**Hand-over after the visit: wafer robot for an equipment maker's front end**

The customer builds process tools. They need a robot that takes one wafer at a time out of a pod or cassette and carries it through cleanroom air to an aligner or load lock. They expect to buy 300 a year.

**Where it stands**
- On a closed deck, on four M12 bolts in a 229 mm square. Nothing may pass through the deck.
- Body below the arm: within 310 x 310 mm in plan.
- Lowest wafer plane: no more than 950 mm above the deck. From there it must rise at least 380 mm.
- Mass: 45 kg at most, for the lifting gear on site.

**What it does**
- Wafers of 100 to 300 mm, up to 400 g, touched only on the back. Static must drain away.
- 300 mm pods to SEMI E47.1, slots 10 mm apart. Cassettes have slots 6.35 mm apart for 200 mm wafers and 4.76 mm for smaller ones.
- It must find out which slots are full before it picks.
- Stations lie up to 570 mm from the robot's axis, all round it. It must never have to unwind.
- While it turns with a 300 mm wafer, nothing may pass outside a radius of 480 mm.
- Placing repeats within 0.1 mm. A pick and place with a half turn takes 5 s at most.

**Surroundings**
- Air to ISO 14644-1 class 3, 20 to 25 °C. The robot must not spoil it.
- The tool's controller stands apart and gives 24 V DC, 30 A at most.
- House vacuum is 80 kPa below ambient, through 4 mm tube. It stays on in a power cut.
- In a power cut the wafer must stay held, and the arm must not sink.

---

**Reach inside a tight circle**

The swing radius and the reach pull against each other. With a 300 mm wafer aboard, 480 mm of swing leaves its centre at most 330 mm from the axis, and the stations lie at 570. So the arm must extend by at least 240 mm.

A blade on a linear slide could do that. But its rails would run close under the wafer, behind a long slot that is hard to seal. I choose two equal links, whose joints can be closed by small round labyrinths. A 2:1 belt drives the elbow and a 1:2 belt the wrist, with 70:35 and 19:38 teeth. The wrist then runs on a straight radial line, and the blade keeps its heading.

The wafer's centre lies 269 mm ahead of the wrist. Folded, the wrist is over the column, so the wafer sweeps 269 + 150 = 419 mm. With links of 190 mm and the upper arm at 75 degrees, the reach is 2 x 190 x sin 75 + 269 = 636 mm.

Links of 156 mm would just reach 570, but the slot check argues for the longer ones. A fork on the blade mount's tail carries a light beam 317 mm behind the wrist. To read a cassette, the robot turns its back to it and runs the arm 36 degrees the other way. The beam gets to 317 + 380 x sin 36 = 540 mm. At a 570 mm station a 100 mm wafer's near edge is at 520, so the beam crosses it. With 156 mm links it would stop at 500.

**Turning without end**

A motor in the elbow would bring heat and heavy wiring above the seals. I put both rotary motors in the body, one above the other. The upper turns the upper arm through a hollow column; the lower holds or turns the shoulder pulley through a shaft inside it. Stators and encoder readers do not turn, so only a vacuum hose and four light circuits cross the endless joint, by a rotary union with slip rings.

At 570 mm, 0.1 mm is 36 seconds of arc. A gearbox with one minute of lost motion would already cost 0.17 mm. So both motors drive directly: 20 poles in 24 slots, 2.8 N m rated and 9 N m peak, each on a preloaded pair of 50 mm angular contact bearings.

At 9 N m the shoulder pulley puts 9 / 0.0557 = 162 N into its belt. I tension each run to 90 N, which leaves 9 N in the slack one.

**Lifting the whole drive**

Fixed motors would need two sliding splines, one inside the other, and their play would show at the blade. Instead the motors ride on a carriage. This costs height: inside the frame, 205 mm of carriage, 438 mm of travel and 17 mm at each end for buffers and overtravel make 677 mm. The wafer plane still comes down to 853 mm.

I estimate 20 kg on the carriage, about 200 N. A belt lift on a 15 mm radius would ask 3 N m just to hold that. A 16 x 5 ball screw asks 200 x 0.005 / (2π x 0.9) = 0.18 N m, and the motor gives 0.4. Its 1 N m spring brake holds 1 x 2π / 0.005 = 1,257 N before friction. At 3,000 rpm the lift runs at 250 mm/s.

Bottom plate, spine, rear strut and top plate form a closed frame. A load-bearing shell would save the spine, but the shell has to come off for greasing, so the covers carry nothing.

**A blade for 4.76 mm slots**

The blade is two lapped alumina sheets, with a vacuum channel between them. Aluminium of the same section would sag about five times as much. The underside tapers: over the pads the blade is 3.25 mm thick at a 300 mm wafer's edge, 2.45 at a 200 mm wafer's and 1.95 under smaller ones. Between 0.675 mm wafers, that leaves 4.76 − 0.675 − 1.95 = 2.1 mm for all clearances. I estimate 0.45 mm of sag under 500 g, still to be measured.

Three dissipative PEEK pads with 15 mm bores grip with 3 x 177 mm² x 0.08 N/mm² = 42 N. Turning folded at 240 degrees a second, a 500 g load pulls outward with 2.4 N; reaching that speed in 0.2 s adds 2.8 N along its path. The valve is open without current, so a power cut leaves the grip on. A 0.6 mm orifice ahead of the switch lets it tell an empty blade from a full one.

**Keeping dirt below the wafer**

All motors lie under a floating PTFE ring that runs on the polished column. Elbow and wrist have labyrinths with 0.4 mm gaps. A sinking column displaces 56.7 cm² x 25 cm/s = 1.4 l/s, which would blow out past the seal. A fan in the base keeps the drum below room pressure. It also draws air down through the arm, and two ports in the base plate's rear edge let it out above the closed deck.

**Making 300 a year**

Links, frame plates and motor housings are milled from 6061 plate and block; castings would need tools and still the same machined registers. The spine is a 6063 extrusion, as one section gives two rail seats and hollow wings over 677 mm; the seats are then milled in one set-up. The body's covers are 5052 sheet, laser cut and rolled. The column is 304 tube with welded ends, turned true afterwards. Pulleys are turned from 7075, which keeps the arm light. Rotors are 420 stainless, because they must carry flux. Rails, screw, lift motor, bearings, encoders, union, belts and valve are bought.

**Order of assembly**

The frame comes first, still without its top plate, then rails and carriage plate. The two motors, inner shaft and column are built as one unit and hung on the carriage. The lift unit slides in from the side and stays loose until the top plate has taken the screw's upper bearing. The nut's screws are then tightened through the top plate at full lift, and the legs' with the carriage down. Upper arm and shoulder pulley follow, then the forearm, built and tensioned on its own post. Blade mount, blade and covers go on last.

**Check against the brief**

- Deck: bolt pattern met. Four 13.5 mm holes on 229 mm, with (280 − 28 − 229) / √2 − 6.75 = 9.5 mm of metal outside them at the corners, which are clipped by 28 mm; the ports need the rear edge kept free. Clips of 39 mm would leave only 1.7 mm, and a torn corner could let the robot tip.
- Plan: met by the robot itself, 280 mm square where 310 is allowed; plugs and cables need room of their own on the left.
- Wafer plane and rise: met, 853 mm (at most 950) and 438 mm (at least 380).
- Reach and swing: met, 636 mm and 419 mm.
- Endless turning: met; the union's life is to be tested.
- Mass: met by estimate, 38 kg of the 45; to be weighed.
- Payload: sized for 500 g; the grip, and that only the pads touch the wafer, are to be tested.
- Slots: thickness fits. Side room for the 74 mm wide fork in 100 mm cassettes is to be tried.
- Slot check: the beam reaches every size at 570 mm; reading small cassettes is to be tested.
- Repeatability: to be tested, belts included.
- Cycle: four arm strokes of 75/165 + 0.2 s, a half turn of 180/240 + 0.2 s and about 0.6 s of short lifts make 4.2 s between stations of like height. That leaves 0.8 s of the 5 s for gripping and letting go; to be tested.
- Cleanliness, static and winding temperature at 25 °C: to be tested.
- Supply: about 150 W mean is 6.3 A; peaks together are to be tested.
- House vacuum: met, a push-in fitting takes the 4 mm tube.
- Power cut: brake and valve meet it by calculation; to be tested.

One need is missed. The rotary axes have no brakes, so the arm can coast when power fails, and coasting, it can strike a fitter. Before release the carriage board must gain relays that short both motors' windings when the current drops; the model doesn't have them. Still to be worked out are their circuit and the supply of their coils, how the controller's amplifiers are surely off before the contacts close, and the relays' room among the board's seven plugs. How far the arm still swings is then to be tested.

I accept some weak spots. Without brakes, the arm can also be pushed when power fails. At the full 636 mm the beam no longer reaches wafers of 150 mm and less. The turning O-rings at elbow and wrist wear, so each sits behind a bush that levers out. The covers must come off, I expect yearly, to grease rails and screw.

design.py (build123d, millimetres) builds the pieces and their assembly, and ends with product, the parts list, where each made piece names the folder of its shop programs. Its other words: bodies: what moves as one, the first standing still; joins: how the copies of a body hold; joints: a tree, each at 0 in the pose drawn; stops: copies that meet at the end of a range; couples: gears, screws, belts and cables; cables: drawn only; order: each copy with the way it comes from, and how far; show: about six seconds of the product at work; stands: false if it is held, hung or bolted down; mounted: what a wall, door or bench holds; in_place: wound, tied or threaded where it sits; carries: the load of its use; yearly: how many are made in a year; spec: the ratings, loads, sizes and flows of such a product; turn: leaves its place by turning; drives: what moves each axis; tools: tool points with their payload; unit: two parts of one bought reducer or screw; harnesses: wires and cables with their ends, holds and runs, cut to length; tolerances: datums, sizes and fits that matter, by piece. Part 1 of 6:

FILE: design.py
"""Atmospheric wafer handling robot: a ball screw lift, two stacked direct-drive motors and a two-link belt arm."""

import math
from functools import cache

from build123d import *


UP, DOWN, RIGHT, LEFT, REAR, FRONT = (0, 0, 1), (0, 0, -1), (1, 0, 0), (-1, 0, 0), (0, 1, 0), (0, -1, 0)
PITCH = {3: 0.5, 4: 0.7, 5: 0.8, 6: 1.0, 8: 1.25, 30: 1.5}  # metric threads, coarse up to M8
CLEAR = {3: 3.4, 4: 4.5, 5: 5.5, 6: 6.6}
COUNTERBORE = {3: (6, 3.2), 4: (8, 4.4), 5: (10, 5.2), 6: (11, 6.5)}  # diameter, depth
SUNK_HEAD = 2.24  # ISO 10642 head, in thread diameters
SLIP, BOND, TIGHT, SHRUNK, RING_FIT = 0.04, 0.06, 0.04, 0.09, 0.006  # on diameter: spigots, glued seats, press fits, shrink fits, thin bearing rings that turn
SNUG, PLASTIC_FIT = 0.02, 0.08  # the closest fit that goes together by hand; a press fit in soft plastic
LEAD_IN, EDGE_BREAK, SPIGOT_H = 0.4, 0.3, 2
CLIP_T, CLIP_LEG = 1.2, 8  # a P-clip's strap, and from its screw to what it grips
CLAMP_GAP = 0.3  # left behind a cap or ring, so that it bears only on what it clamps
BEARING_GAP = 0.8  # the same over a matched pair of bearings, whose rings are each up to 0.25 under width
MAZE_W, MAZE_DEPTH, MAZE_GAP = 3, 1.5, 0.4  # the groove of a joint's labyrinth, and the gap round its tongue


def polar(r, degrees, centre=(0, 0)):
    return centre[0] + r * math.cos(math.radians(degrees)), centre[1] + r * math.sin(math.radians(degrees))


def circle_of(d, count, start=0, centre=(0, 0)):
    return [polar(d / 2, start + 360 * k / count, centre) for k in range(count)]


def grid_of(dx, dy, centre=(0, 0)):
    return [(centre[0] + sx * dx / 2, centre[1] + sy * dy / 2) for sx in (-1, 1) for sy in (-1, 1)]


def pair_of(x, y):
    return [(-x, y), (x, y)]


def across(width, middle=0):
    return middle - width / 2, middle + width / 2


# Travels
LIFT, LIMIT_TRIP, OVERTRAVEL, BUFFER_SQUEEZE = 438, 1, 2, 4  # past either end the limit sensor trips, then the carriage meets the buffers
LINK = 190
REACH_BACK, REACH_OUT = -36, 75  # of the upper arm, from folded; run back, the mapper's beam gets to 540, past a 200 mm wafer's edge at full reach
WAFER_Y = 269  # wrist to the wafer's centre: 2 x 190 x sin 75 + 269 = 636 of reach
STOWED = 88.5  # the blade mount is swung in by this angle on its clamp
ELBOW = (0, -LINK)

# Frame
BODY_D, BODY_H, FLAT_Y, COVER_T = 273, 724, -127, 1.5
FRAME_R, SPINE_Y = BODY_D / 2 - COVER_T, FLAT_Y + COVER_T
BASE_W, BASE_T, BASE_CLIP, BASE_PITCH, BASE_HOLE = 280, 13, 28, 229, 13.5
PLENUM_D, PLENUM_H, PORT_W, PORT_PIER = 212, 8, 70, 24
FAN_AT, FAN_W, FAN_T, FAN_DUCT, FAN_HUB, FAN_STRUT = (-45, -8), 50, 10, 47, 25, 2
FAN_SCREWS, EXHAUST_R, EXHAUST_W, EXHAUST_ARC = grid_of(40, 40), (FAN_DUCT + FAN_HUB) / 4, 10, 50
BOTTOM_T, BOTTOM_OPENING = 12, (124, 158, 21)  # width, length, middle in y
DECK_Z = BASE_T + BOTTOM_T
BASE_BOLTS = grid_of(190, 130)
TOP_D, TOP_T, TOP_LIP, TOP_SKIN, TOP_EDGE = 277, 12, 10, 6, 0.8
TOP_H = TOP_T + TOP_LIP
CEILING_Z = BODY_H - TOP_H
FRAME_H = CEILING_Z - DECK_Z
TOP_EYES = circle_of(250, 3, 60)
TOP_POCKET = [(-82, -60), (110, -60), (127, -26), (127, 26), (108, 66), (76, 98), (-82, 98)]
TOP_CELLS = [[(48, -60), (110, -60), (127, -26), (48, -26)], [(-82, 56), (0, 56), (30, 26), (127, 26), (108, 66), (76, 98), (-82, 98)]]
POCKET_R, HEAD_ROOM, NIPPLE_ROOM = 9, 9.5, 18
SPINE_WEB, SPINE_WING_X, SPINE_WING_Y, SPINE_WALL, SPINE_BAR = 4.5, (60, 84), -84, 3, 12
RAIL_X, RAIL_Y, RAIL_PAD, RAIL_SHOULDER = 38, -108, 22, 3
SPINE_BOLTS = pair_of(RAIL_X, -117) + pair_of(77, -90)
SPINE_DOWELS = pair_of(66, -90)
STRUT_W, STRUT_Y, STRUT_GROOVE = 48, 119, (22, 10)
STRUT_BOLTS = pair_of(17, 126)
DOWEL_D, DOWEL_L, DOWEL_SEAT = 4, 10, 6
EARTH_AT, FAN_CLIP_AT = (-80, -56), (-83, -42)
DECK_CLIP_R, DECK_CLIP_ANGLES, DECK_CABLE_D = 128, (55, 125), 8
DECK_CLIPS = [polar(DECK_CLIP_R, a) for a in DECK_CLIP_ANGLES]

# Column seal
SEAL_D, FOAM_D, FOAM_BORE, SEAL_T = 93, 101, 90, 5
RETAINER_D, RETAINER_T, COLUMN_HOLE = 128, 3, 89
RETAINER_SCREWS = circle_of(117, 4, 45)
SEAL_Z = BODY_H - RETAINER_T - SEAL_T - 0.2

# Covers
SEAM_X, SEAM_GAP, COVER_GAP, COVER_BEND = 23.5, 0.8, 0.5, 3
COVER_Z, COVER_H = BASE_T + COVER_GAP, BODY_H - TOP_T - BASE_T - 2 * COVER_GAP
COVER_ROWS = [29 + 205 * k for k in range(4)]
COVER_SCREW_OFF, COVER_SLOT = 8, 17  # either side of a seam; length of the slot across it
WINDOW_W, WINDOW_TOP = 88, 468
SILL_SCREW_Y, SILL_SCREW_Z = 18, BASE_T + BOTTOM_T / 2
TOOTHED_WASHER = (6, 3.2, 0.4)  # DIN 6797 A, under the rear seam's screws

# Connector panel; places on it are (y, z)
PANEL_X, PANEL_T, PANEL_DEPTH = -104, 2, 22
PANEL_BACK = PANEL_X + PANEL_T
TAB_W, TAB_L, PANEL_RELIEF = 78, 22, 5
PANEL_BOLTS = [(PANEL_X - 13, y) for y in (-32, 32)]
HOOD_SCREWS = pair_of(20, WINDOW_TOP + 14)
POWER_Z, POWER_FLANGE, POWER_PITCH, POWER_SHELL, POWER_REAR, POWER_FLANGE_T = 71, 51, 39.7, 44.5, 38, 3  # MIL-DTL-5015 shell size 28
POWER_SCREWS = grid_of(POWER_PITCH, POWER_PITCH, (0, POWER_Z))
POWER_PINS, POWER_PIN_D, POWER_BODY, POWER_TAIL = circle_of(27, 9, 90) + circle_of(10, 3, 90), 1.6, 10, 7
RECEPTACLE, RECEPTACLE_FLANGE, RECEPTACLE_HOLE = (2.6, 6), (3.2, 0.5), 2.7  # diameter, length
D_SUBS = {15: (132, 24.7, 33.3), 25: (240, 38.4, 47)}  # IEC 60807-3, by pins: height, shell length, screw pitch
D_SUB_SHELL, D_SUB_CUT_OUT, D_SUB_FLANK = (0, 7.9, 2.5), (4.1, 11.4, 3.35), 80  # length over the shell's, width, corner; the rear-mount cut-out lets the plug's shell in
D_SUB_SHELL_H, JACK_THREAD = 6, (2.85, 0.635)  # 4-40 UNC; the jack posts end flush with the shell
JACK_POSTS = [(0, z) for middle, _, pitch in D_SUBS.values() for z in across(pitch, middle)]
LAMPS = [(y, z + y) for y in (-3, 3) for z in (165, 177, 189)] + [(-3, 198), (0, 281)]
STANDOFF_L, BOARD_T = 10, 1.6
INTERFACE_W, INTERFACE_Z = 76, (42, 310)
INTERFACE_POSTS = grid_of(56, 176, (0, 196))
INTERFACE_SCREWS = INTERFACE_POSTS + POWER_SCREWS
VALVE_AT, VALVE_SIZE, VALVE_PORT = (0, 385), (26, 34, 24), 6  # across, high, deep; ports above and below its middle
VALVE_SCREWS = [(-9, VALVE_AT[1] - 12), (9, VALVE_AT[1] + 12)]
INLET_AT, SWITCH_AT, SWITCH_L, GROMMET_AT, GROMMET_HOLE = (0, 350), (0, 420), 18, (-29, 410), 12
GROMMET_BORE, GROMMET_FLANGE, GROMMET_CONE = 8, (16, 2), (13.6, 3)  # diameter, height
MANIFOLD_W, MANIFOLD_T, MANIFOLD_Z = 36, 14, (336, 436)
MANIFOLD_SCREWS = [(12, 343), (-12, 429)]
GALLERY_X, OUTLET_Z = PANEL_BACK + 8.5, 425
ORIFICE_D, ORIFICE_L = 0.6, 4  # passes 2.7 l/min: the switch reads -8 kPa with an empty blade and -80 with a wafer
TRUNK_CLIP, TRUNK_D = (PANEL_BACK + 5, VALVE_AT[1]), 12  # (x, z) on the manifold's side

# Rotary drive; heights in a motor run from the joint between the two housings
JOINT_Z = 146
HOUSING_AF, HOUSING_H, EAR_R, EAR_T = 140, 106, 7.5, 10
HOUSING_FLAT = HOUSING_AF / 2
EARS = circle_of(152, 4, -45)  # the first two are clear, the others tapped
END_SCREWS = circle_of(141, 4, 22.5)
FLAT_SCREW_X, FLAT_ROWS, FLAT_DOWEL = 14, (58, 76), 67
CLOCKING_SEATS = [polar(70.5, a) for a in (22.5, 157.5)]  # a hole and a radial slot; each faces the other when a housing is turned over
BRACKET_DOWELS = pair_of(21, JOINT_Z + FLAT_DOWEL)
VENT_R, VENT_W, VENT_ARC = 53, 18, 32
LEAD_HOLE, LEAD_AT, READER_SLOT = 5.5, 7, 12
STATOR_D, STATOR_BORE, STATOR_AT, STACK = 130, 96, 10, 28
SLOTS, TOOTH_W, SLOT_D, SLOT_MOUTH, END_TURNS, LINER = 24, 6, (100, 122), 2.5, 7, 0.25  # the liner is an epoxy coat in the slots and on both faces
COIL_TURNS, STRANDS, WIRE_D, PHASE_AMPS = 26, 3, 0.56, 2.7
RATED_TORQUE, PEAK_TORQUE = 2.8, 9  # N m, at 1.05 N m/A; the peak takes 8.6 A, and 7.5 of the 9.8 V that a phase gets
POLES, MAGNET_T, MAGNET_ARC = 20, 3, 15
YOKE_D, YOKE_BORE, YOKE_AT, WEB_AT = 88.6, 80, STATOR_AT - 1, (34, 40)
SPINDLE_BEARING = (50, 80, 16)  # 7010
SPINDLE_AT, SPINDLE_SPACER = 63, 4
SPINDLE_SEAT = across(2 * SPINDLE_BEARING[2], SPINDLE_AT)  # a matched pair, back to back; its rings are clamped, not pressed, so that it keeps its ground-in preload
KEEPER_D, KEEPER_T, KEEPER_SCREWS = 95, 4, circle_of(88, 4)
KEEPER_FACE = SPINDLE_SEAT[0] + BEARING_GAP  # the outer rings stand proud of it
SPINDLE_SHOULDER, HOUSING_SHOULDER, ROTOR_BORE, ROTOR_END = 57, 73, 34, 105
ROTOR_SCREWS, ROTOR_SPIGOT = circle_of(41.5, 6), 3
ENCODER_AT = SPINDLE_SEAT[1] + SPINDLE_SPACER
ENCODER_D, ENCODER_T = 90, 7
READER_SIZE, READER_Y = (30, 14, 10), 53
READER_SCREWS = pair_of(8, READER_Y + 1)
SPINDLE_NUT = (50, 70, 14, 64, 6)  # thread, outside, height, face, slot
SPINDLE_PITCH, ROTOR_RELIEFS = 1.5, [(49.4, 47, 49), (47.8, 86.5, 89.5)]  # for the grinding wheel and the threading tool: diameter, from, to
CENTRING_D, CENTRING_H = 132, 6
DRIVE_FLANGE_Z, DRIVE_FLANGE_D, DRIVE_FLANGE_T, DRIVE_BOSS = JOINT_Z + ROTOR_END, 104, 8, (60, 2)
ENCODER_COVER_T, UNION_PLATE_T = 1.5, 4
UNION_PLATE_Z = JOINT_Z - HOUSING_H - UNION_PLATE_T
UNION_D, UNION_FLANGE, UNION_BELOW, UNION_ABOVE, UNION_PORT = 32, (52, 3), 15, 36, -9
UNION_ROTOR_D, UNION_ROTOR_H, UNION_FLATS, UNION_STEM, UNION_FACE, DRIVER_T = 24, 12, 20, 12, 14, 6
UNION_SCREWS = circle_of(43, 3, 30)

# Column and inner shaft
COLUMN_D, COLUMN_WALL, COLUMN_TOP = 85, 2, 768
COLUMN_SEAT, COLUMN_SEAT_L, COLUMN_PLUG_L, COLUMN_PLUG_WALL = 82, 9, 8, 3  # the tube's ends are bored for foot and head
COLUMN_FOOT_Z, FOOT_T = DRIVE_FLANGE_Z + DRIVE_FLANGE_T, 6
COLUMN_SCREWS = circle_of(95, 6)
HEAD_T, ARM_BOLT_CIRCLE = 14, 62
ARM_BOLTS = circle_of(ARM_BOLT_CIRCLE, 6)
AIR_HOLE, AIR_HOLES = 8, circle_of(ARM_BOLT_CIRCLE, 6, 30)  # the fan draws the arm's air down the column
AIR_SLOT_W, AIR_SLOT_DEPTH, AIR_SLOT_R = 10, 4, 24  # and out under its foot, over the encoder's cover
AIR_SLOTS = list(zip(*(circle_of(d, 6, 30) for d in (DRIVE_FLANGE_D + 1.5 * AIR_SLOT_W, 2 * AIR_SLOT_R))))
SUPPORT_BEARING, SUPPORT_DEPTH = (30, 42, 7), 9.5
ADAPTER_D, ADAPTER_T, ADAPTER_RIM, ADAPTER_SPIGOT = 126, 6, 3, 50
SHAFT_D, SHAFT_WALL, SHAFT_BORE, SHAFT_END_D = 30, 1.5, 13, 29.5
SHAFT_FOOT_Z, SHAFT_HEAD_Z, SHAFT_TOP = JOINT_Z - WEB_AT[0], 752, 787
SHAFT_SCREWS, SHAFT_SEAT, SHAFT_SEAT_L, SHAFT_PLUG_L, SHAFT_FLANGE_D = circle_of(21.3, 6), 27.6, 9, 8, 52
LINER_BORE, LINER_COLLAR, LINER_PLAY = 10.5, (15, 1.5), 0.15
FOOT_BUSH, FOOT_BUSH_FLANGE, FOOT_BUSH_LEAD = (23, 20, 16.5), (30, 1.5), 1.2

# Lift
RAIL_W, RAIL_H, RAIL_L, RAIL_PITCH, RAIL_Z, RAIL_SINK = 15, 15, 640, 60, 44, 5.3
RAIL_HOLES = [20 + RAIL_PITCH * k for k in range(11)]
RAIL_SCREWS = [p for z in RAIL_HOLES for p in pair_of(RAIL_X, RAIL_Z + z)]
BLOCK_W, BLOCK_H, BLOCK_L, BLOCK_STEEL, BLOCK_GAP, BLOCK_PITCH = 34, 28, 61.4, 39.4, 4.3, 26
BLOCKS = grid_of(2 * RAIL_X, 130, (0, JOINT_Z))  # (x, z)
BLOCK_PORT = 22.5  # the grease port, over the rail's seat
NIPPLES = {6: (5.5, 7), 4: (3.5, 5)}  # by thread: its length, the hexagon
NIPPLE_HEAD = [(3, 3), (2.45, 4.4), (2.45, 5.8), (3.25, 6.8), (3.25, 7.9), (1.6, 10.5), (1, 10.5), (1, 10), (0, 10), (0, 3)]  # DIN 71412 A, M6: radius, height
BLOCK_SCREWS = [p for at in BLOCKS for p in grid_of(BLOCK_PITCH, BLOCK_PITCH, at)]
BUFFER_D, BUFFER_H, BUFFER_STUD, BUFFERS = 25, 15, 6, pair_of(48, -73)
CARRIAGE_Y, CARRIAGE_W, BLOCK_SHOULDER = RAIL_Y + BLOCK_H, 116, 3
CARRIAGE_T = -HOUSING_FLAT - CARRIAGE_Y
CARRIAGE_Z = (DECK_Z + BUFFER_H + OVERTRAVEL, CEILING_Z - BUFFER_H - OVERTRAVEL - LIFT)
DRIVE_SCREWS = [p for side in (-1, 1) for row in FLAT_ROWS for p in pair_of(FLAT_SCREW_X, JOINT_Z + side * row)]
DRIVE_DOWELS = [(0, JOINT_Z + side * FLAT_DOWEL) for side in (-1, 1)]
SCREW_X, SCREW_Z, SCREW_D, SCREW_LEAD, SCREW_L = 103, 209, 16, 5, 500
JOURNAL_L, JOURNAL_THREAD, DRIVE_END, FREE_END, CIRCLIP_GROOVE = 36, 16, (10, 15), 11, (9.6, 1.1)  # the thread runs on 2 under the lower bearing
NUT_D, NUT_L, NUT_FLANGE, NUT_FLANGE_T, NUT_FLATS, NUT_PCD, NUT_PORT = 28, 50, 48, 10, 40, 38, 8
NUT_SEAT_Z, NUT_SHELF, NUT_LEG, NUT_BRACKET_W, NUT_BRACKET_Z = 255, 18, 10, 52, 196
NUT_SCREWS = [polar(NUT_PCD / 2, a) for a in (90, 135, 225, 270)]
THRUST_BEARING, FREE_BEARING, SCREW_SPACER = (12, 28, 8), (10, 26, 8), 6  # 7001, 6000
SCREW_NUT = (12, 22, 8, 17, 3)
MOTOR_Z, MOTOR_W, MOTOR_L, MOTOR_PILOT, MOTOR_FLANGE, MOTOR_SHAFT = 130, 57, 115, 38.1, 5, (8, 20)  # NEMA 23 face
MOTOR_SCREWS, PILOT_DEPTH = grid_of(47.14, 47.14), 4
COUPLING_D, COUPLING_L, COUPLING_HUB, COUPLING_Z = 25, 32, 11, 138
THRUST_Z = SCREW_Z - SCREW_SPACER - THRUST_BEARING[2]
THRUST_SEAT = across(2 * THRUST_BEARING[2], THRUST_Z - MOTOR_Z)
TOWER_W, TOWER_H, TOWER_FOOT, TOWER_LEDGE, TOWER_LIP = 42, THRUST_SEAT[1] + 4, 10, 24, 17.5
THRUST_THREAD, THRUST_RING_H, THRUST_NOSE, SPANNER_SLOT = 30, 12, (27.5, 4), 3
THRUST_RING_AT, THRUST_LOCK_AT = THRUST_SEAT[0] - THRUST_RING_H, THRUST_SEAT[0] - THRUST_NOSE[1] / 2
LEG_W, LEG_T, LEG_Y, LEG_PITCH = 40, 10, 35, 26
LEG_TOE, LEG_TOE_T, LEG_TOE_SCREW, LEG_TOE_HOLE = 12, 8, 11.5, 5.5  # the holes leave the lift unit 0.75 each way to find the nut's line
LEG_BOLTS = grid_of(LEG_PITCH, 2 * LEG_Y, (SCREW_X, 0))
TOE_BOLTS = grid_of(LEG_PITCH, 2 * (LEG_Y + LEG_TOE_SCREW), (SCREW_X, 0))
SENSOR_X, SENSOR_PITCH, SENSOR_FOOT = -72, 19, 2
FLAG_Z, FLAG_H, FLAG_T, FLAG_X, FLAG_HEEL, FLAG_VANE = 116, 20, 1, -51, 5, 7.5
FLAG_SCREWS = [(FLAG_X, FLAG_Z + dz) for dz in (-5, 5)]
SENSOR_CLIPS, SENSOR_CABLE_D = [(SENSOR_X, z) for z in (360, 480)], 3
SENSOR_Z = across(LIFT + FLAG_H + 2 * LIMIT_TRIP, FLAG_Z + LIFT / 2)
SENSOR_SCREWS = [(SENSOR_X, z) for at in SENSOR_Z for z in across(SENSOR_PITCH, at)]

# Cable loop and carriage board
LOOP_X, LOOP_Y, LOOP_D, LOOP_FLARE = 56, 96, 13, 1
LOOP_MOVING_Z, LOOP_FIXED_Z = 120, 360
LOOP_CLAMP_W, LOOP_CLAMP_H, LOOP_CAP_T, LOOP_PITCH, LOOP_BRACKET_T = 34, 16, 13, 24, 12
CABLE_PLATE_T = 4
CABLE_PLATE_Y = HOUSING_FLAT + CABLE_PLATE_T
CABLE_PLATE_SCREWS = [p for side in (-1, 1) for p in pair_of(FLAT_SCREW_X, JOINT_Z + side * FLAT_ROWS[0])]
PLATE_CLIPS, PLATE_HOSE_CLIP = [(-17, 105), (2, 105)], (36, 100)
CARRIAGE_BOARD, CARRIAGE_BOARD_AT = (110, 44), (18, 206)
CARRIAGE_POSTS = grid_of(CARRIAGE_BOARD[0] - 8, CARRIAGE_BOARD[1] - 8, CARRIAGE_BOARD_AT)

# Upper arm; heights from its underside
ARM_Z, ARM_H, ARM_W, SHOULDER_D, ARM_EDGE = COLUMN_TOP + ADAPTER_T, 42, 126, 154, 2
ARM_BELLY, ARM_COVER_T, ARM_BOSS_D, ARM_COVER_END = 5, 2, 128, -26
HUB_BLEND = 8.5  # where a link meets its hub
ARM_COVER_SCREWS = pair_of(22, -227) + pair_of(44.5, -144)
ARM_COVER_NOTCHES = pair_of(42, -50)
SHOULDER_CAP_D, SHOULDER_CAP_T, SHOULDER_CAP_SCREWS, CAP_SEAT_END = 153, 2, circle_of(143, 3, 90), -50
SHOULDER_WELL, SHOULDER_FLOOR, ELBOW_WELL, ELBOW_FLOOR, ELBOW_MAZE = 146, 7, 110, 12, 115
COVER_LAND_D, LUG_W = 142, 10  # the land closes the cover's notches
ARM_WALL, ARM_ROOF, ARM_PAD = 5, 38, 16.5
HOSE_CLIP_AT, WIRE_CLIP_AT, ARM_EARTH_AT, HOSE_CLIP_SEAT = (-10, -88), (-10, -100), (-10, -112), 32

# Forearm; heights from its underside
FOREARM_Z, FOREARM_H, FOREARM_W, FOREARM_HUB, LINK_H, HUB_EDGE = ARM_Z + ARM_H + 1.5, 19.5, 80, 120, 18.5, 0.8
ELBOW_CAP_D, ELBOW_CAP_H, ELBOW_CAP_SCREWS = 106, 4, pair_of(31, 0)
FOREARM_WELL, FOREARM_FLOOR, WRIST_WELL, WRIST_FLOOR, FOREARM_ROOF, WRIST_MAZE = 102, 4.5, 68, 6.5, 15.5, 73
FOREARM_COVER_T, FOREARM_COVER_W = 1, 77
ELBOW_RING_D, ELBOW_RING_T = 119.5, 1
ELBOW_RING_SEAT, FOREARM_COVER_PLAY = (109, 117), 0.2  # the ring's seat is as deep as the cover's
FOREARM_COVER_SCREWS = pair_of(35, 58) + pair_of(20, LINK + 24)  # beyond the upper arm's end, so the cover comes off with the arm extended
FOREARM_POCKET = [(-34, 181), (-23.5, 40), (29, 40), (32, 62), (37, 78), (37, 92), (34, 181)]  # follows the belt
FOREARM_PAD, FOREARM_PAD_AT = (17, 46, 5), (15.5, 125)  # inside the belt's loop, for the idler's lever
FOREARM_GRIP_AT, FOREARM_GRIP_SEAT = (-8, 64), 12
FOREARM_EARTH_AT = (-17, 140)
WRIST_SPIGOT, WRIST_SPIGOT_H, TUBE_PILLAR, TUBE_PILLAR_AT = 18, 1.5, (17, 10, 2), (5.5, 26)

# Belts and pulleys
T5, BELT_BACK, BELT_LAND, BELT_TOOTH = 5, 0.58, 0.42, ((1.325, 0), (0.888, 1.2))  # half a tooth: along, deep
GROOVE_W, GROOVE_FLANK, GROOVE_R, TIP_R = 2 * BELT_TOOTH[0][0], 20, 1, 0.4  # zero-backlash groove for a DIN 7721 belt, its floor drilled round
SHOULDER_TEETH, ELBOW_TEETH, FIXED_TEETH, WRIST_TEETH = 70, 35, 19, 38
SMALL, IDLER, LARGE = range(3)  # the wheels of a belt
ARM_BELT, FOREARM_BELT = (ELBOW_TEETH, SHOULDER_TEETH, 130), (FIXED_TEETH, WRIST_TEETH, 105)  # teeth: small pulley, large pulley, belt
ARM_BELT_Z, ARM_BELT_W, FOREARM_BELT_Z, FOREARM_BELT_W = 792.5, 10, 825, 6
PULLEY_WEB, PULLEY_RIM, PULLEY_H, PULLEY_STEP, PULLEY_FLANGE = 4, 96, 17, 104, (116, 1)
IDLER_BEARING, LEVER_T, LEVER_BOSS = (6, 19, 6), 3, 1  # 626
ROLLER_D, ROLLER_Y = 30, 101  # the upper arm's idler runs on the belt's back: the least size for T5 with steel cords, and its place from the elbow
IDLER_TEETH, IDLER_Y = 17, 85  # the forearm's runs inside the loop
IDLER_SKIRT, IDLER_LIP = 0.5, (17, 1)  # below and above their bearings
IDLER_SEAT = IDLER_BEARING[1] - 2 * RING_FIT  # the middle of an M6 seat, as the outer ring turns
LEVER_PIVOT, LEVER_CLAMP = (8, -45), (8, -23)  # from the idler, which sets the upper arm's belt to 90 N a run and the forearm's to 40

# Elbow and wrist
JOINT_BEARING, JOINT_SHOULDER, JOINT_LIP = (25, 37, 7), 28.5, 34  # 71805, in matched pairs, back to back
POST_BORE, POST_NECK, POST_HEAD, POST_SCREWS = 14, 10, 9.5, circle_of(18.5, 4, 45)
ELBOW_POST_Z, WRIST_POST_Z = ARM_Z + ELBOW_FLOOR, FOREARM_Z + WRIST_FLOOR
ELBOW_FLANGE, ELBOW_SPIGOT, ELBOW_POST_SCREWS, ELBOW_POST_H = (52, 5), (22, 1.5), circle_of(42, 4, 45), 35.5  # the flange passes through the belt's loop
WRIST_FLANGE, WRIST_POST_SCREWS, WRIST_POST_H = (46, 3.5), circle_of(37, 4, 45), 26
ELBOW_BEARING_Z, WRIST_BEARING_Z = (792, 811), (829, 842)
ELBOW_NECK, ELBOW_REGISTER, ELBOW_SCREWS = 50.5, 1, circle_of(44, 4, 45)
COLLAR_Z, FIXED_PULLEY_Z, SMALL_PULLEY_H = ELBOW_BEARING_Z[1] + JOINT_BEARING[2], FOREARM_BELT_Z - 0.5, FOREARM_BELT_W + 1
FIXED_FLANGE, FIXED_SPIGOT = (34, 2), 13
WRIST_NECK, WRIST_HUB, WRIST_RING_D, WRIST_RING_Z = 55, 50, 76, FOREARM_Z + LINK_H + 1
WIRE_BUSH_BORE, WIRE_BUSH_COLLAR, WIRE_BUSH_ENDS, WIRE_BUSH_WEB = 12, (16, 1), (-2.9, 8), 3  # heights from the top of the forearm's spigot
WIRE_HOLE, WIRE_HOLE_AT = 3.4, (-4.2, 0)
JOINT_LINER_BORE, JOINT_LINER_T, JOINT_LINER_LIP, JOINT_LINER_GRIP = 8.4, 0.8, 1.2, 2.5
WRIST_CAP_Z, WRIST_CAP_H, WRIST_SHIELD_T = WRIST_BEARING_Z[1] + JOINT_BEARING[2], 4.3, 1.2
ELBOW_LINER_Z, WRIST_LINER_Z = FIXED_PULLEY_Z + SMALL_PULLEY_H + FIXED_FLANGE[1], WRIST_CAP_Z + WRIST_CAP_H
STOP_R, STOP_SLEEVE, STOP_HEAD, ELBOW_OVERTRAVEL = 44, (20, 8, 10), (10, 1), 2  # the forearm's two stops pass over the belt, and meet the sides of a lug in the elbow's well
ELBOW_STOPS = (-2 * REACH_OUT - ELBOW_OVERTRAVEL, -2 * REACH_BACK + ELBOW_OVERTRAVEL)
STOP_LUG, STOP_SPAN = (38, 0), math.degrees(math.asin((STOP_SLEEVE[0] + LUG_W) / (2 * STOP_R)))
STOPS = [polar(STOP_R, -stop - math.copysign(STOP_SPAN, stop)) for stop in ELBOW_STOPS]
CLAMP_RING, CLAMP_SCREWS, STOP_PIN_R = (62, 3.5), circle_of(43.5, 4, 45), 29.5  # the screws lie clear of the blade clamp at both headings

# Vacuum line
TUBE_D, TUBE_WALL, TUBE_BEND, TUBE_LEAD_IN, TUBE_HOLE, HOSE_D = 3, 0.5, 6, 0.3, 3.1, 4
O_RING, GLAND_D, GLAND_L = (3, 1.5), 5.5, 5.2  # the turning seals are squeezed 17%, and greased
BUSH_L, BUSH_BORE, BUSH_FLANGE, BUSH_MOUTH = 3, 3.2, (8, 1), 0.8
FACE_GLAND = (6.2, 1.15)
ARM_TUBE_Z, ELBOW_TUBE_Z, WRIST_TUBE_Z = 780.7, 836.5, 821
TUBE_LEG, TUBE_KNEE, TUBE_DROP, TUBE_DROOP, WIRE_GROOVE = 44, (33, 0), 9, 25, (-4.3, 3)  # the wires' groove: offset, width
TUBE_CLIP_AT, TUBE_CLIP_SEAT = (TUBE_D / 2 + CLIP_LEG, TUBE_PILLAR_AT[1]), ELBOW_TUBE_Z - TUBE_D / 2 - CLIP_T - FOREARM_Z
BARB_SOCKET, BARB_COLLAR, BARB_NECK, BARB_CONE, BARB_BORE = 4, (4.5, 1), (2.8, 3), (3.4, 2.4, 6), 1.6  # diameters, and heights from the tube's end
WIRE_GRIP = (3.2, 1.8, 8)  # silicone tube, pushed into a groove that squeezes it onto the wires: outside, bore, length
SLEEVE_Z, SLEEVE_L, SLEEVE_SOCKET, SLEEVE_FLAT = 787, 16, 6, 4.3

# Blade mount; y from the wrist, heights from its underside
MOUNT_Z, MOUNT_T, NECK_W, NOSE_Y = 845, 6, 84, 48
TAIL_L, TAIL_W, TAIL_T, FLARE_Y, FLARE_END, TAIL_STEP = 310, 153, 3, -270.5, -307, -229
PRONG_GAP, PRONG_Y, PRONG_BEVEL = 131, -327, 6
TAIL_SCREWS = pair_of(32, -295.5)
BEAM_Y, BEAM_HEAD = -317, (6, 4, 2)
BEAM_WIRES = [(71.5, BEAM_Y), (70, -307), (8, -241), (8, -211)]
MAPPER_SIZE, MAPPER_Y, MAPPER_PLATE_T = (56, 30, 11), -186, 3
MAPPER_PLATE_EDGE, MAPPER_PLATE_BACK = 1, 9  # inside the tail's sides, and behind its end
WIRE_BAY, WIRE_BAY_Y = (20, 26, 6), -159  # the mapper's wires fan out in it to their terminals
NECK_GROOVE, NECK_GRIPS = (WIRE_BAY_Y, -33), (-56, -138)
MAPPER_SCREWS = pair_of(23, MAPPER_Y)
WRIST_COVER_W, WRIST_COVER_WALL, WRIST_COVER_EDGE = 72, 2, 8
COVER_HEAD_D, COVER_HEAD_Y, BEVEL_END = 83, -196, -168
GASKET_W, GASKET_T, GASKET_GAP, BLADE_GAP = 3, 1.5, 1, 0.4  # under the cover's skirt, and round the blade
PILLAR_AT, PILLAR_L, MOUNT_EARTH_AT = (19, -160), 20, (-24, -160)
LEVELLING_SCREWS = grid_of(48, 48)  # push on the wrist ring against the clamp screws, to set pitch and roll

# Blade and its clamp
BLADE_SEAT, BLADE_ROOT, BLADE_W, BLADE_WAIST = 5, 38, 50, 44
LOWER_SHEET_T, SHEET_T, PAD_T, PAD_D, PAD_BORE = 2.5, 0.5, 0.25, 17, 15
LOWER_TIP_T, BLADE_TAPER = 1.2, (135, 190)  # over the pads 3.25 in a SEMI E47.1 pod, 2.45 at a 200 mm wafer's edge, 1.95 under smaller ones
BLADE_Z, BLADE_T = MOUNT_Z + BLADE_SEAT, LOWER_SHEET_T + SHEET_T
FORK_Y, FORK_R, TINE_W, TINE_L, CHANNEL_W, CHANNEL_DEPTH = 275, 28, 18, 13, 4, 0.7
PADS = pair_of(FORK_R, FORK_Y + TINE_L) + [(0, 236)]
BLADE_PORT, BLADE_PITCH, BLADE_DOWEL_Y, BLADE_DOWEL_Z = (0, NOSE_Y), (36, 18), 53, MOUNT_Z + 1
BLADE_SCREWS, BLADE_DOWELS = grid_of(*BLADE_PITCH, (0, BLADE_DOWEL_Y)), pair_of(BLADE_PITCH[0] / 2, BLADE_DOWEL_Y)
CLAMP_Z, CLAMP_FOOT, CLAMP_END, BRIDGE_UNDER, BRIDGE_END, CLAMP_GALLERY = BLADE_Z + BLADE_T, 4.5, 68, 4.5, 58, 13.5
CLAMP_H = MOUNT_Z + MOUNT_T + PILLAR_L - CLAMP_Z
GALLERY_END, WRIST_COVER_SCREWS = -1.8, pair_of(8.5, NOSE_Y - 3)


# Features that many pieces share. Each works on the part that is being built.

LOW, HIGH = (Align.CENTER, Align.CENTER, Align.MIN), (Align.CENTER, Align.CENTER, Align.MAX)
CUT = Mode.SUBTRACT


def facing(point, way):
    """A place whose z axis looks along way."""
    return Location(Plane(origin=point, x_dir=RIGHT if abs(way[2]) == 1 else Vector(UP).cross(Vector(way)), z_dir=way))


def on_z(points, z, way=UP, about=(0, 0)):
    return [facing((x + about[0], y + about[1], z), way) for x, y in points]


def on_y(points, y, way, less=0):
    return [facing((x, y, z - less), way) for x, z in points]


def on_x(points, x, way, less=0):
    return [facing((x, y, z - less), way) for y, z in points]


def on_drum(r, angles, heights):
    return [facing((*polar(r, a), z), (*polar(1, a), 0)) for a in angles for z in heights]


def disc(d, z0, z1, at=((0, 0),), mode=Mode.ADD):
    with Locations(*on_z(at, z0)):
        Cylinder(d / 2, z1 - z0, align=LOW, mode=mode)


def bore(d, z0, z1, at=((0, 0),)):
    disc(d, z0, z1, at, CUT)


def block(xs, ys, zs, mode=Mode.ADD):
    with Locations((sum(xs) / 2, sum(ys) / 2, sum(zs) / 2)):
        Box(*(abs(b - a) for a, b in (xs, ys, zs)), mode=mode)


def drill(places, d, depth):
    with Locations(*places):
        Cylinder(d / 2, depth, align=HIGH, mode=CUT)


def tap(places, m, depth):
    """A blind thread, with its core hole three pitches deeper."""
    drill(places, m, depth)
    drill(places, m - PITCH[m], depth + 3 * PITCH[m])


def counterbore(places, m, depth):
    drill(places, CLEAR[m], depth)
    drill(places, *COUNTERBORE[m])


def countersink(places, m, depth):
    drill(places, CLEAR[m], depth)
    with Locations(*places):
        Cone(m / 2, SUNK_HEAD * m / 2, (SUNK_HEAD - 1) * m / 2, align=HIGH, mode=CUT)


def break_rims(part, rims, size=LEAD_IN, about=(0, 0)):
    """Chamfers the round edges about an upright axis that are given as (diameter, height)."""
    rounds = part.edges().filter_by(GeomType.CIRCLE)
    chamfer([e for e in rounds for d, z in rims if abs(2 * e.radius - d) < 0.15 and (e.arc_center - Vector(*about, z)).length < 0.01], size)


def dowel_seats(places, pivot=None):
    """A reamed hole, and a slot that points at it or at another pivot."""
    hole, slot = places
    toward = (slot.inverse() * (hole if pivot is None else pivot)).position
    drill([hole], DOWEL_D, DOWEL_SEAT)
    with BuildSketch(slot, mode=Mode.PRIVATE) as outline:
        SlotCenterToCenter(1.5, DOWEL_D, rotation=math.degrees(math.atan2(toward.Y, toward.X)))
    extrude(outline.sketch, amount=-DOWEL_SEAT, mode=CUT)


def corners(sketch, points):
    return [sketch.vertices().sort_by_distance((*p, 0))[0] for p in points]


def ring(outer, inner, height):
    with BuildPart() as piece:
        disc(outer, 0, height)
        bore(inner, 0, height)
    return piece.part


def maze_groove(d, face, about):
    """The fixed half of a labyrinth; d is its mean diameter."""
    with Locations((*about, face - MAZE_DEPTH)):
        add(ring(d + MAZE_W, d - MAZE_W, MAZE_DEPTH), mode=CUT)


def maze_tongue(d, face):
    """The turning half: it hangs from z = 0 into the groove of the face below."""
    width, tip = MAZE_W - 2 * MAZE_GAP, face - MAZE_DEPTH + MAZE_GAP
    with Locations((0, 0, tip)):
        add(ring(d + width, d - width, -tip))


def drum_outline(grow=0):
    """The round of the frame with its flat at the spine."""
    with BuildSketch() as outline:
        Circle(FRAME_R + grow)
        with Locations((0, SPINE_Y - grow)):
            Rectangle(BODY_D, BODY_D, align=(Align.CENTER, Align.MAX), mode=CUT)
    return outline.sketch


def mirrored(half):
    """An outline from its right half, counter-clockwise."""
    return [*half, *((-x, y) for x, y in reversed(half))]


REAR_SCREW_ANGLES = [90 + side * math.degrees(COVER_SCREW_OFF / FRAME_R) for side in (-1, 1)]
SILL_SCREW_ANGLES = [180 + side * math.degrees(SILL_SCREW_Y / FRAME_R) for side in (-1, 1)]


# Frame and covers

def arc_slots(r, width, span):
    """Four curved slots on the diagonals."""
    with BuildSketch() as slots:
        for middle in (45, 135, 225, 315):
            with BuildLine(mode=Mode.PRIVATE):
                arc = CenterArc((0, 0), r, middle - span / 2, span)
            SlotArc(arc, width)
    return slots.sketch


def make_base_plate():
    """The fan blows the drum's air into the hollow underside. Two ports lead it out at the rear edge, so the plate may stand on a closed deck."""
    with BuildPart() as plate:
        with BuildSketch() as outline:
            Rectangle(BASE_W, BASE_W)
            chamfer(outline.vertices(), BASE_CLIP)
        extrude(amount=BASE_T)
        chamfer(plate.edges().group_by(Axis.Z)[-1], LEAD_IN)
        drill(on_z(grid_of(BASE_PITCH, BASE_PITCH), BASE_T), BASE_HOLE, BASE_T)  # for M12 bolts into the tool's frame
        with BuildSketch() as plenum:
            Circle(PLENUM_D / 2)
            with Locations(*pair_of((PORT_PIER + PORT_W) / 2, 0)):
                Rectangle(PORT_W, BASE_W, align=(Align.CENTER, Align.MIN))
            fillet(plenum.vertices(), POCKET_R)
        extrude(amount=PLENUM_H, mode=CUT)
        drill(on_z(BASE_BOLTS, BASE_T), 6, BASE_T)
        extrude(Pos(*FAN_AT) * arc_slots(EXHAUST_R, EXHAUST_W, EXHAUST_ARC), amount=BASE_T, dir=UP, mode=CUT)
        drill(on_z(FAN_SCREWS, BASE_T, about=FAN_AT), 3, BASE_T)
    return plate.part


def make_bottom_plate():
    """The frame's earth point. The seats of earth screw, spine, strut and panel are left bare."""
    width, length, middle = BOTTOM_OPENING
    with BuildPart() as plate:
        with BuildSketch():
            add(drum_outline())
            with Locations((0, middle)):
                RectangleRounded(width, length, 25, mode=CUT)
            with Locations((SCREW_X + MOTOR_W / 2, 0)):  # the lift motor slides in here
                RectangleRounded(2 * MOTOR_W + 2, MOTOR_W + 2, 6, mode=CUT)
            with Locations(FAN_AT):
                RectangleRounded(FAN_W + 8, FAN_W + 8, POCKET_R, mode=CUT)
        extrude(amount=BOTTOM_T)
        counterbore(on_z(BASE_BOLTS, BOTTOM_T), 6, BOTTOM_T)
        counterbore(on_z(SPINE_BOLTS + STRUT_BOLTS, 0, DOWN), 6, BOTTOM_T)
        dowel_seats(on_z(SPINE_DOWELS, BOTTOM_T))
        bore(BUFFER_STUD, 0, BOTTOM_T, BUFFERS)
        bore(4, 0, BOTTOM_T, PANEL_BOLTS + TOE_BOLTS + DECK_CLIPS + [EARTH_AT, FAN_CLIP_AT])
        tap(on_drum(FRAME_R, SILL_SCREW_ANGLES, [SILL_SCREW_Z - BASE_T]), 3, 6)
    return plate.part


def make_top_plate():
    """Its underside has room for the carriage's screw heads and grease nipple when the buffers are fully squeezed."""
    seal, bearing = SEAL_Z - CEILING_Z, SCREW_Z + SCREW_L - CEILING_Z
    rise = LIFT + OVERTRAVEL + BUFFER_SQUEEZE + 0.5 - CEILING_Z
    with BuildPart() as plate:
        disc(TOP_D, TOP_LIP, TOP_H)
        break_rims(plate, [(TOP_D, TOP_H)], TOP_EDGE)
        extrude(drum_outline(), amount=TOP_LIP)
        with BuildSketch() as pocket:  # leaves pads for the spine, the strut and the panel
            Polygon(*TOP_POCKET, align=None)
            fillet(pocket.vertices(), POCKET_R)
        extrude(amount=bearing, mode=CUT)
        with BuildSketch() as cells:  # leave a boss round the seal and a rib to the screw's bearing
            for cell in TOP_CELLS:
                Polygon(*cell, align=None)
            Circle(RETAINER_D / 2 + 3, mode=CUT)
            fillet(cells.vertices(), POCKET_R)
        extrude(amount=TOP_H - TOP_SKIN, mode=CUT)
        bore(FREE_BEARING[1], bearing, bearing + FREE_END + 1, [(SCREW_X, 0)])
        break_rims(plate, [(FREE_BEARING[1], bearing)], about=(SCREW_X, 0))
        bore(DRIVE_FLANGE_D + 2, 0, COLUMN_FOOT_Z + FOOT_T + 4 + rise)  # the column's M4 heads
        drill(on_z(NUT_SCREWS, 0, DOWN, (SCREW_X, 0)), HEAD_ROOM, NUT_SEAT_Z + NUT_FLANGE_T + 5 + rise)  # the ball nut's M5 heads
        drill(on_z(NUT_SCREWS, TOP_H, UP, (SCREW_X, 0)), 6, TOP_H)  # plugged holes, through which a key reaches them at full lift
        block((SCREW_X, FRAME_R), across(NIPPLE_ROOM), (0, bearing), CUT)  # its nipple
        bore(COLUMN_HOLE, 0, TOP_H)
        bore(FOAM_D, seal, TOP_H)
        bore(RETAINER_D + 0.5, TOP_H - RETAINER_T, TOP_H)
        tap(on_z(RETAINER_SCREWS, TOP_H - RETAINER_T), 3, 6)
        counterbore(on_z(SPINE_BOLTS + STRUT_BOLTS, TOP_H), 6, TOP_H)
        dowel_seats(on_z(SPINE_DOWELS, 0, DOWN))
        tap(on_z(BUFFERS, 0, DOWN), BUFFER_STUD, 11.5)
        tap(on_z(PANEL_BOLTS, 0, DOWN), 4, 11.5)
        tap(on_z(TOP_EYES, TOP_H), 8, 14)  # for lifting eyes or a top mounting flange
    return plate.part


def make_spine():
    inner, outer = SPINE_WING_X
    pad = across(RAIL_PAD, RAIL_X)
    slope = 0.63  # of the wings' backs, which lie just inside the covers
    back = lambda x: SPINE_Y + slope * (x - pad[1])
    near, far, low, high = inner + SPINE_WALL, outer - SPINE_WALL, RAIL_Y - SPINE_WALL, SPINE_WING_Y - SPINE_BAR
    cell = [(x, back(x) + 1.2 * SPINE_WALL) for x in (pad[1], far)] + [(far, high), (near, high), (near, low), (pad[1], low)]
    with BuildPart() as spine:
        with BuildSketch() as section:
            Polygon(*mirrored([(pad[1], SPINE_Y), (outer, back(outer)), (outer, SPINE_WING_Y), (inner, SPINE_WING_Y), (inner, RAIL_Y), (pad[0], RAIL_Y), (pad[0], SPINE_Y + SPINE_WEB)]), align=None)
            Polygon(*cell, align=None, mode=CUT)
            Polygon(*mirrored(cell)[len(cell):], align=None, mode=CUT)
            fillet(section.vertices(), 1)
        extrude(amount=FRAME_H)
        block((RAIL_X + RAIL_W / 2, inner + 1), (RAIL_Y, RAIL_Y + RAIL_SHOULDER), (0, FRAME_H))  # shoulder of the datum rail
        for z, way in ((0, DOWN), (FRAME_H, UP)):
            tap(on_z(SPINE_BOLTS, z, way), 6, 12)
            drill(on_z(SPINE_DOWELS, z, way), DOWEL_D, 7)
        tap(on_y(RAIL_SCREWS, RAIL_Y, REAR, DECK_Z), 4, 8)
        drill(on_y(DRIVE_SCREWS, SPINE_Y, FRONT, DECK_Z), 11, SPINE_WEB)  # the key reaches the carriage's screws here
        drill(on_y([(SEAM_X - COVER_SCREW_OFF, z) for z in COVER_ROWS], SPINE_Y, FRONT, DECK_Z), 3, SPINE_WEB)
        tap(on_y([(SEAM_X + COVER_SCREW_OFF, z) for z in COVER_ROWS], SPINE_Y, FRONT, DECK_Z), 3, 6)
        tap(on_y(SENSOR_SCREWS, SPINE_WING_Y, REAR, DECK_Z), 3, 6)
        tap(on_y(SENSOR_CLIPS, SPINE_WING_Y, REAR, DECK_Z), 4, 8)
    return spine.part


def make_rear_strut():
    with BuildPart() as strut:
        with BuildSketch() as section:
            with Locations((0, STRUT_Y)):
                Rectangle(STRUT_W, STRUT_W, align=(Align.CENTER, Align.MIN))
                Rectangle(*STRUT_GROOVE, align=(Align.CENTER, Align.MIN), mode=CUT)
            Circle(FRAME_R, mode=Mode.INTERSECT)
            fillet(section.vertices(), 1)
        extrude(amount=FRAME_H)
        tap(on_z(STRUT_BOLTS, 0, DOWN) + on_z(STRUT_BOLTS, FRAME_H), 6, 12)
        drill(on_drum(FRAME_R, REAR_SCREW_ANGLES, [z - DECK_Z for z in COVER_ROWS]), 3, 7)
        tap(on_y([(x, LOOP_FIXED_Z) for x, _ in STRUT_BOLTS], STRUT_Y, FRONT, DECK_Z), 4, 9.5)
    return strut.part

def cover(side):
    """Half of the drum; side is -1 for the left. Its screws sit in slots that are open to the seams. Inside, both seams are left bare, and earth it on spine and strut."""
    edge, rows = side * SEAM_GAP / 2, [z - COVER_Z for z in COVER_ROWS]
    with BuildPart() as sheet:
        with BuildSketch():
            for grow, mode in ((COVER_T, Mode.ADD), (0, CUT)):
                with BuildSketch(mode=mode) as skin:
                    add(drum_outline(grow))
                    fillet(skin.vertices().group_by(Axis.Y)[0], COVER_BEND + grow)
        extrude(amount=COVER_H)
        block((SEAM_X + edge, -side * BODY_D), (-BODY_D, 0), (0, COVER_H), CUT)
        block((edge, -side * BODY_D), (0, BODY_D), (0, COVER_H), CUT)
        with BuildSketch(*on_y([(SEAM_X, z) for z in rows], FLAT_Y, FRONT), *on_y([(0, z) for z in rows], BODY_D / 2, REAR)):
            SlotCenterToCenter(COVER_SLOT, CLEAR[3])
        extrude(amount=-2 * COVER_T, mode=CUT)
        if side < 0:
            block((-BODY_D, 0), across(WINDOW_W), (DECK_Z - COVER_Z, WINDOW_TOP - COVER_Z), CUT)
            drill(on_drum(BODY_D / 2, SILL_SCREW_ANGLES, [SILL_SCREW_Z - COVER_Z]), CLEAR[3], 2 * COVER_T)
    return sheet.part


def make_left_cover():
    return cover(-1)


def make_right_cover():
    return cover(1)


def make_column_seal():
    with BuildPart() as seal:
        add(ring(SEAL_D, COLUMN_D + 0.2, SEAL_T))
        break_rims(seal, [(COLUMN_D + 0.2, 0), (COLUMN_D + 0.2, SEAL_T)], 1)
    return seal.part


def make_seal_foam():
    return ring(FOAM_D, FOAM_BORE, SEAL_T)  # drawn into the seal, which it centres


def make_seal_retainer():
    with BuildPart() as retainer:
        add(ring(RETAINER_D, COLUMN_HOLE, RETAINER_T))
        countersink(on_z(RETAINER_SCREWS, RETAINER_T), 3, RETAINER_T)
    return retainer.part


# Connector panel

def folded(points, t, plane):
    """The section of a sheet of thickness t along a middle line with square corners, bent with an inside radius of t."""
    with BuildSketch(plane) as section:
        with BuildLine():
            FilletPolyline(*points, radius=1.5 * t)
        trace(line_width=t)
    return section.sketch


def d_shell(length, more, width, corner):
    """The length holds over the rounded corners."""
    lost = 2 * corner * (1 / math.tan(math.radians(D_SUB_FLANK / 2)) - 1)
    with BuildSketch() as shell:
        Trapezoid(length + more + lost, width, D_SUB_FLANK, rotation=90)
        fillet(shell.vertices(), corner)
    return shell.sketch


def make_connector_panel():
    """Earthed by its lower tab and by the board's pillars: their seats, and those of the three sockets' flanges, are left bare."""
    middle, wall = PANEL_X + PANEL_T / 2, (WINDOW_W + PANEL_T) / 2
    face = lambda points: on_x(points, PANEL_X, LEFT, DECK_Z)
    with BuildPart() as panel:
        extrude(folded([(PANEL_X - PANEL_DEPTH, -wall), (middle, -wall), (middle, wall), (PANEL_X - PANEL_DEPTH, wall)], PANEL_T, Plane.XY.offset(PANEL_RELIEF)), amount=FRAME_H - 2 * PANEL_RELIEF, dir=UP)
        low, high = PANEL_T / 2, FRAME_H - PANEL_T / 2
        extrude(folded([(PANEL_X - TAB_L, low), (middle, low), (middle, high), (PANEL_X - TAB_L, high)], PANEL_T, Plane.XZ), amount=TAB_W / 2, both=True)
        bore(CLEAR[4], 0, FRAME_H, PANEL_BOLTS)
        drill(face([(0, POWER_Z)]), POWER_REAR + 1, PANEL_T)
        drill(face(POWER_SCREWS + HOOD_SCREWS), 4.2, PANEL_T)  # for M3 clinch pillars and nuts
        drill(face(INTERFACE_POSTS + MANIFOLD_SCREWS + LAMPS), CLEAR[3], PANEL_T)
        for z, length, pitch in D_SUBS.values():
            with BuildSketch(*face([(0, z)])):
                add(d_shell(length, *D_SUB_CUT_OUT))
                SlotCenterToCenter(pitch, 3.1, rotation=90)  # for the jack posts
            extrude(amount=-PANEL_T, mode=CUT)
        drill(face([INLET_AT, SWITCH_AT]), 18, PANEL_T)
        drill(face([GROMMET_AT]), GROMMET_HOLE, PANEL_T)
        with BuildSketch(*face([VALVE_AT])):
            RectangleRounded(VALVE_SIZE[0] + 1, VALVE_SIZE[1] + 1, 1)
        extrude(amount=-PANEL_T, mode=CUT)
    return panel.part


def make_panel_hood():
    upright = PANEL_X - PANEL_T / 2
    with BuildPart() as hood:
        extrude(folded([(-FRAME_R, PANEL_T / 2), (upright, PANEL_T / 2), (upright, TAB_L)], PANEL_T, Plane.XZ), amount=WINDOW_W / 2 - PANEL_T - 0.2, both=True)
        disc(2 * FRAME_R - 1, 0, TAB_L, mode=Mode.INTERSECT)
        drill(on_x(HOOD_SCREWS, PANEL_X, RIGHT, WINDOW_TOP), CLEAR[3], PANEL_T)
    return hood.part


def make_vacuum_manifold():
    """The inlet leads through the orifice to the valve's lower port; its upper port leads past the switch to the outlet, which faces the cable loop."""
    foot, top = MANIFOLD_Z
    reach = GALLERY_X - PANEL_BACK
    supply, grip = across(2 * VALVE_PORT, VALVE_AT[1])
    face = lambda points: on_x(points, 0, LEFT, foot)
    with BuildPart() as manifold:
        block((0, MANIFOLD_T), across(MANIFOLD_W), (0, top - foot))
        chamfer(manifold.edges().filter_by(Axis.X), 1)
        outlet = on_y([(reach, OUTLET_Z)], MANIFOLD_W / 2, REAR, foot)
        for end, depth in ((on_z([(reach, 0)], 0, DOWN), supply + 2 - foot), (on_z([(reach, 0)], top - foot), top - grip + 2), (outlet, MANIFOLD_W / 2)):
            drill(end, 5 - PITCH[5], depth)
            drill(end, 5, 6.5)
        drill(face([INLET_AT, SWITCH_AT]), 5 - PITCH[5], reach + 1)
        drill(face([INLET_AT, SWITCH_AT]), 5, 5.5)
        drill(face([(0, supply), (0, grip)]), 2.5, reach)
        drill(face([(0, supply), (0, grip)]), *FACE_GLAND)
        drill(face([(0, supply)]), 3, FACE_GLAND[1] + ORIFICE_L + 2 * PITCH[3])
        tap(face(VALVE_SCREWS + MANIFOLD_SCREWS), 3, 7)
        tap(on_y([(TRUNK_CLIP[0] - PANEL_BACK, TRUNK_CLIP[1])], MANIFOLD_W / 2, REAR, foot), 4, 7)
    return manifold.part


def make_interface_board():
    """Seen from inside the drum: x to the rear, y up. The sockets and lamps stand on its underside."""
    middle = sum(INTERFACE_Z) / 2
    with BuildPart() as board:
        with BuildSketch():
            RectangleRounded(INTERFACE_W, INTERFACE_Z[1] - INTERFACE_Z[0], 2)
        extrude(amount=BOARD_T)
        bore(3.2, 0, BOARD_T, [(y, z - middle) for y, z in INTERFACE_SCREWS + JACK_POSTS])
        bore(RECEPTACLE_HOLE, 0, BOARD_T, [(y, z + POWER_Z - middle) for y, z in POWER_PINS])
    return board.part


# Lift

def make_lift_leg():
    """It comes and goes with the lift unit, and its toe is screwed down from above."""
    height, toe = MOTOR_Z - DECK_Z, LEG_T / 2 + LEG_TOE
    with BuildPart() as leg:
        block(across(LEG_W), (-LEG_T / 2, toe), (0, height))
        chamfer(leg.edges().filter_by(Axis.Z), LEAD_IN)
        block(across(LEG_W), (LEG_T / 2, toe), (LEG_TOE_T, height), CUT)
        with BuildSketch(Plane.XZ):  # the motor's leads pass here
            with Locations((0, height / 2)):
                RectangleRounded(22, height - 36, 8)
        extrude(amount=LEG_T, both=True, mode=CUT)
        tap(on_z(pair_of(LEG_PITCH / 2, 0), height), 4, 11.5)
        bore(LEG_TOE_HOLE, 0, LEG_TOE_T, pair_of(LEG_PITCH / 2, LEG_TOE_SCREW))
    return leg.part
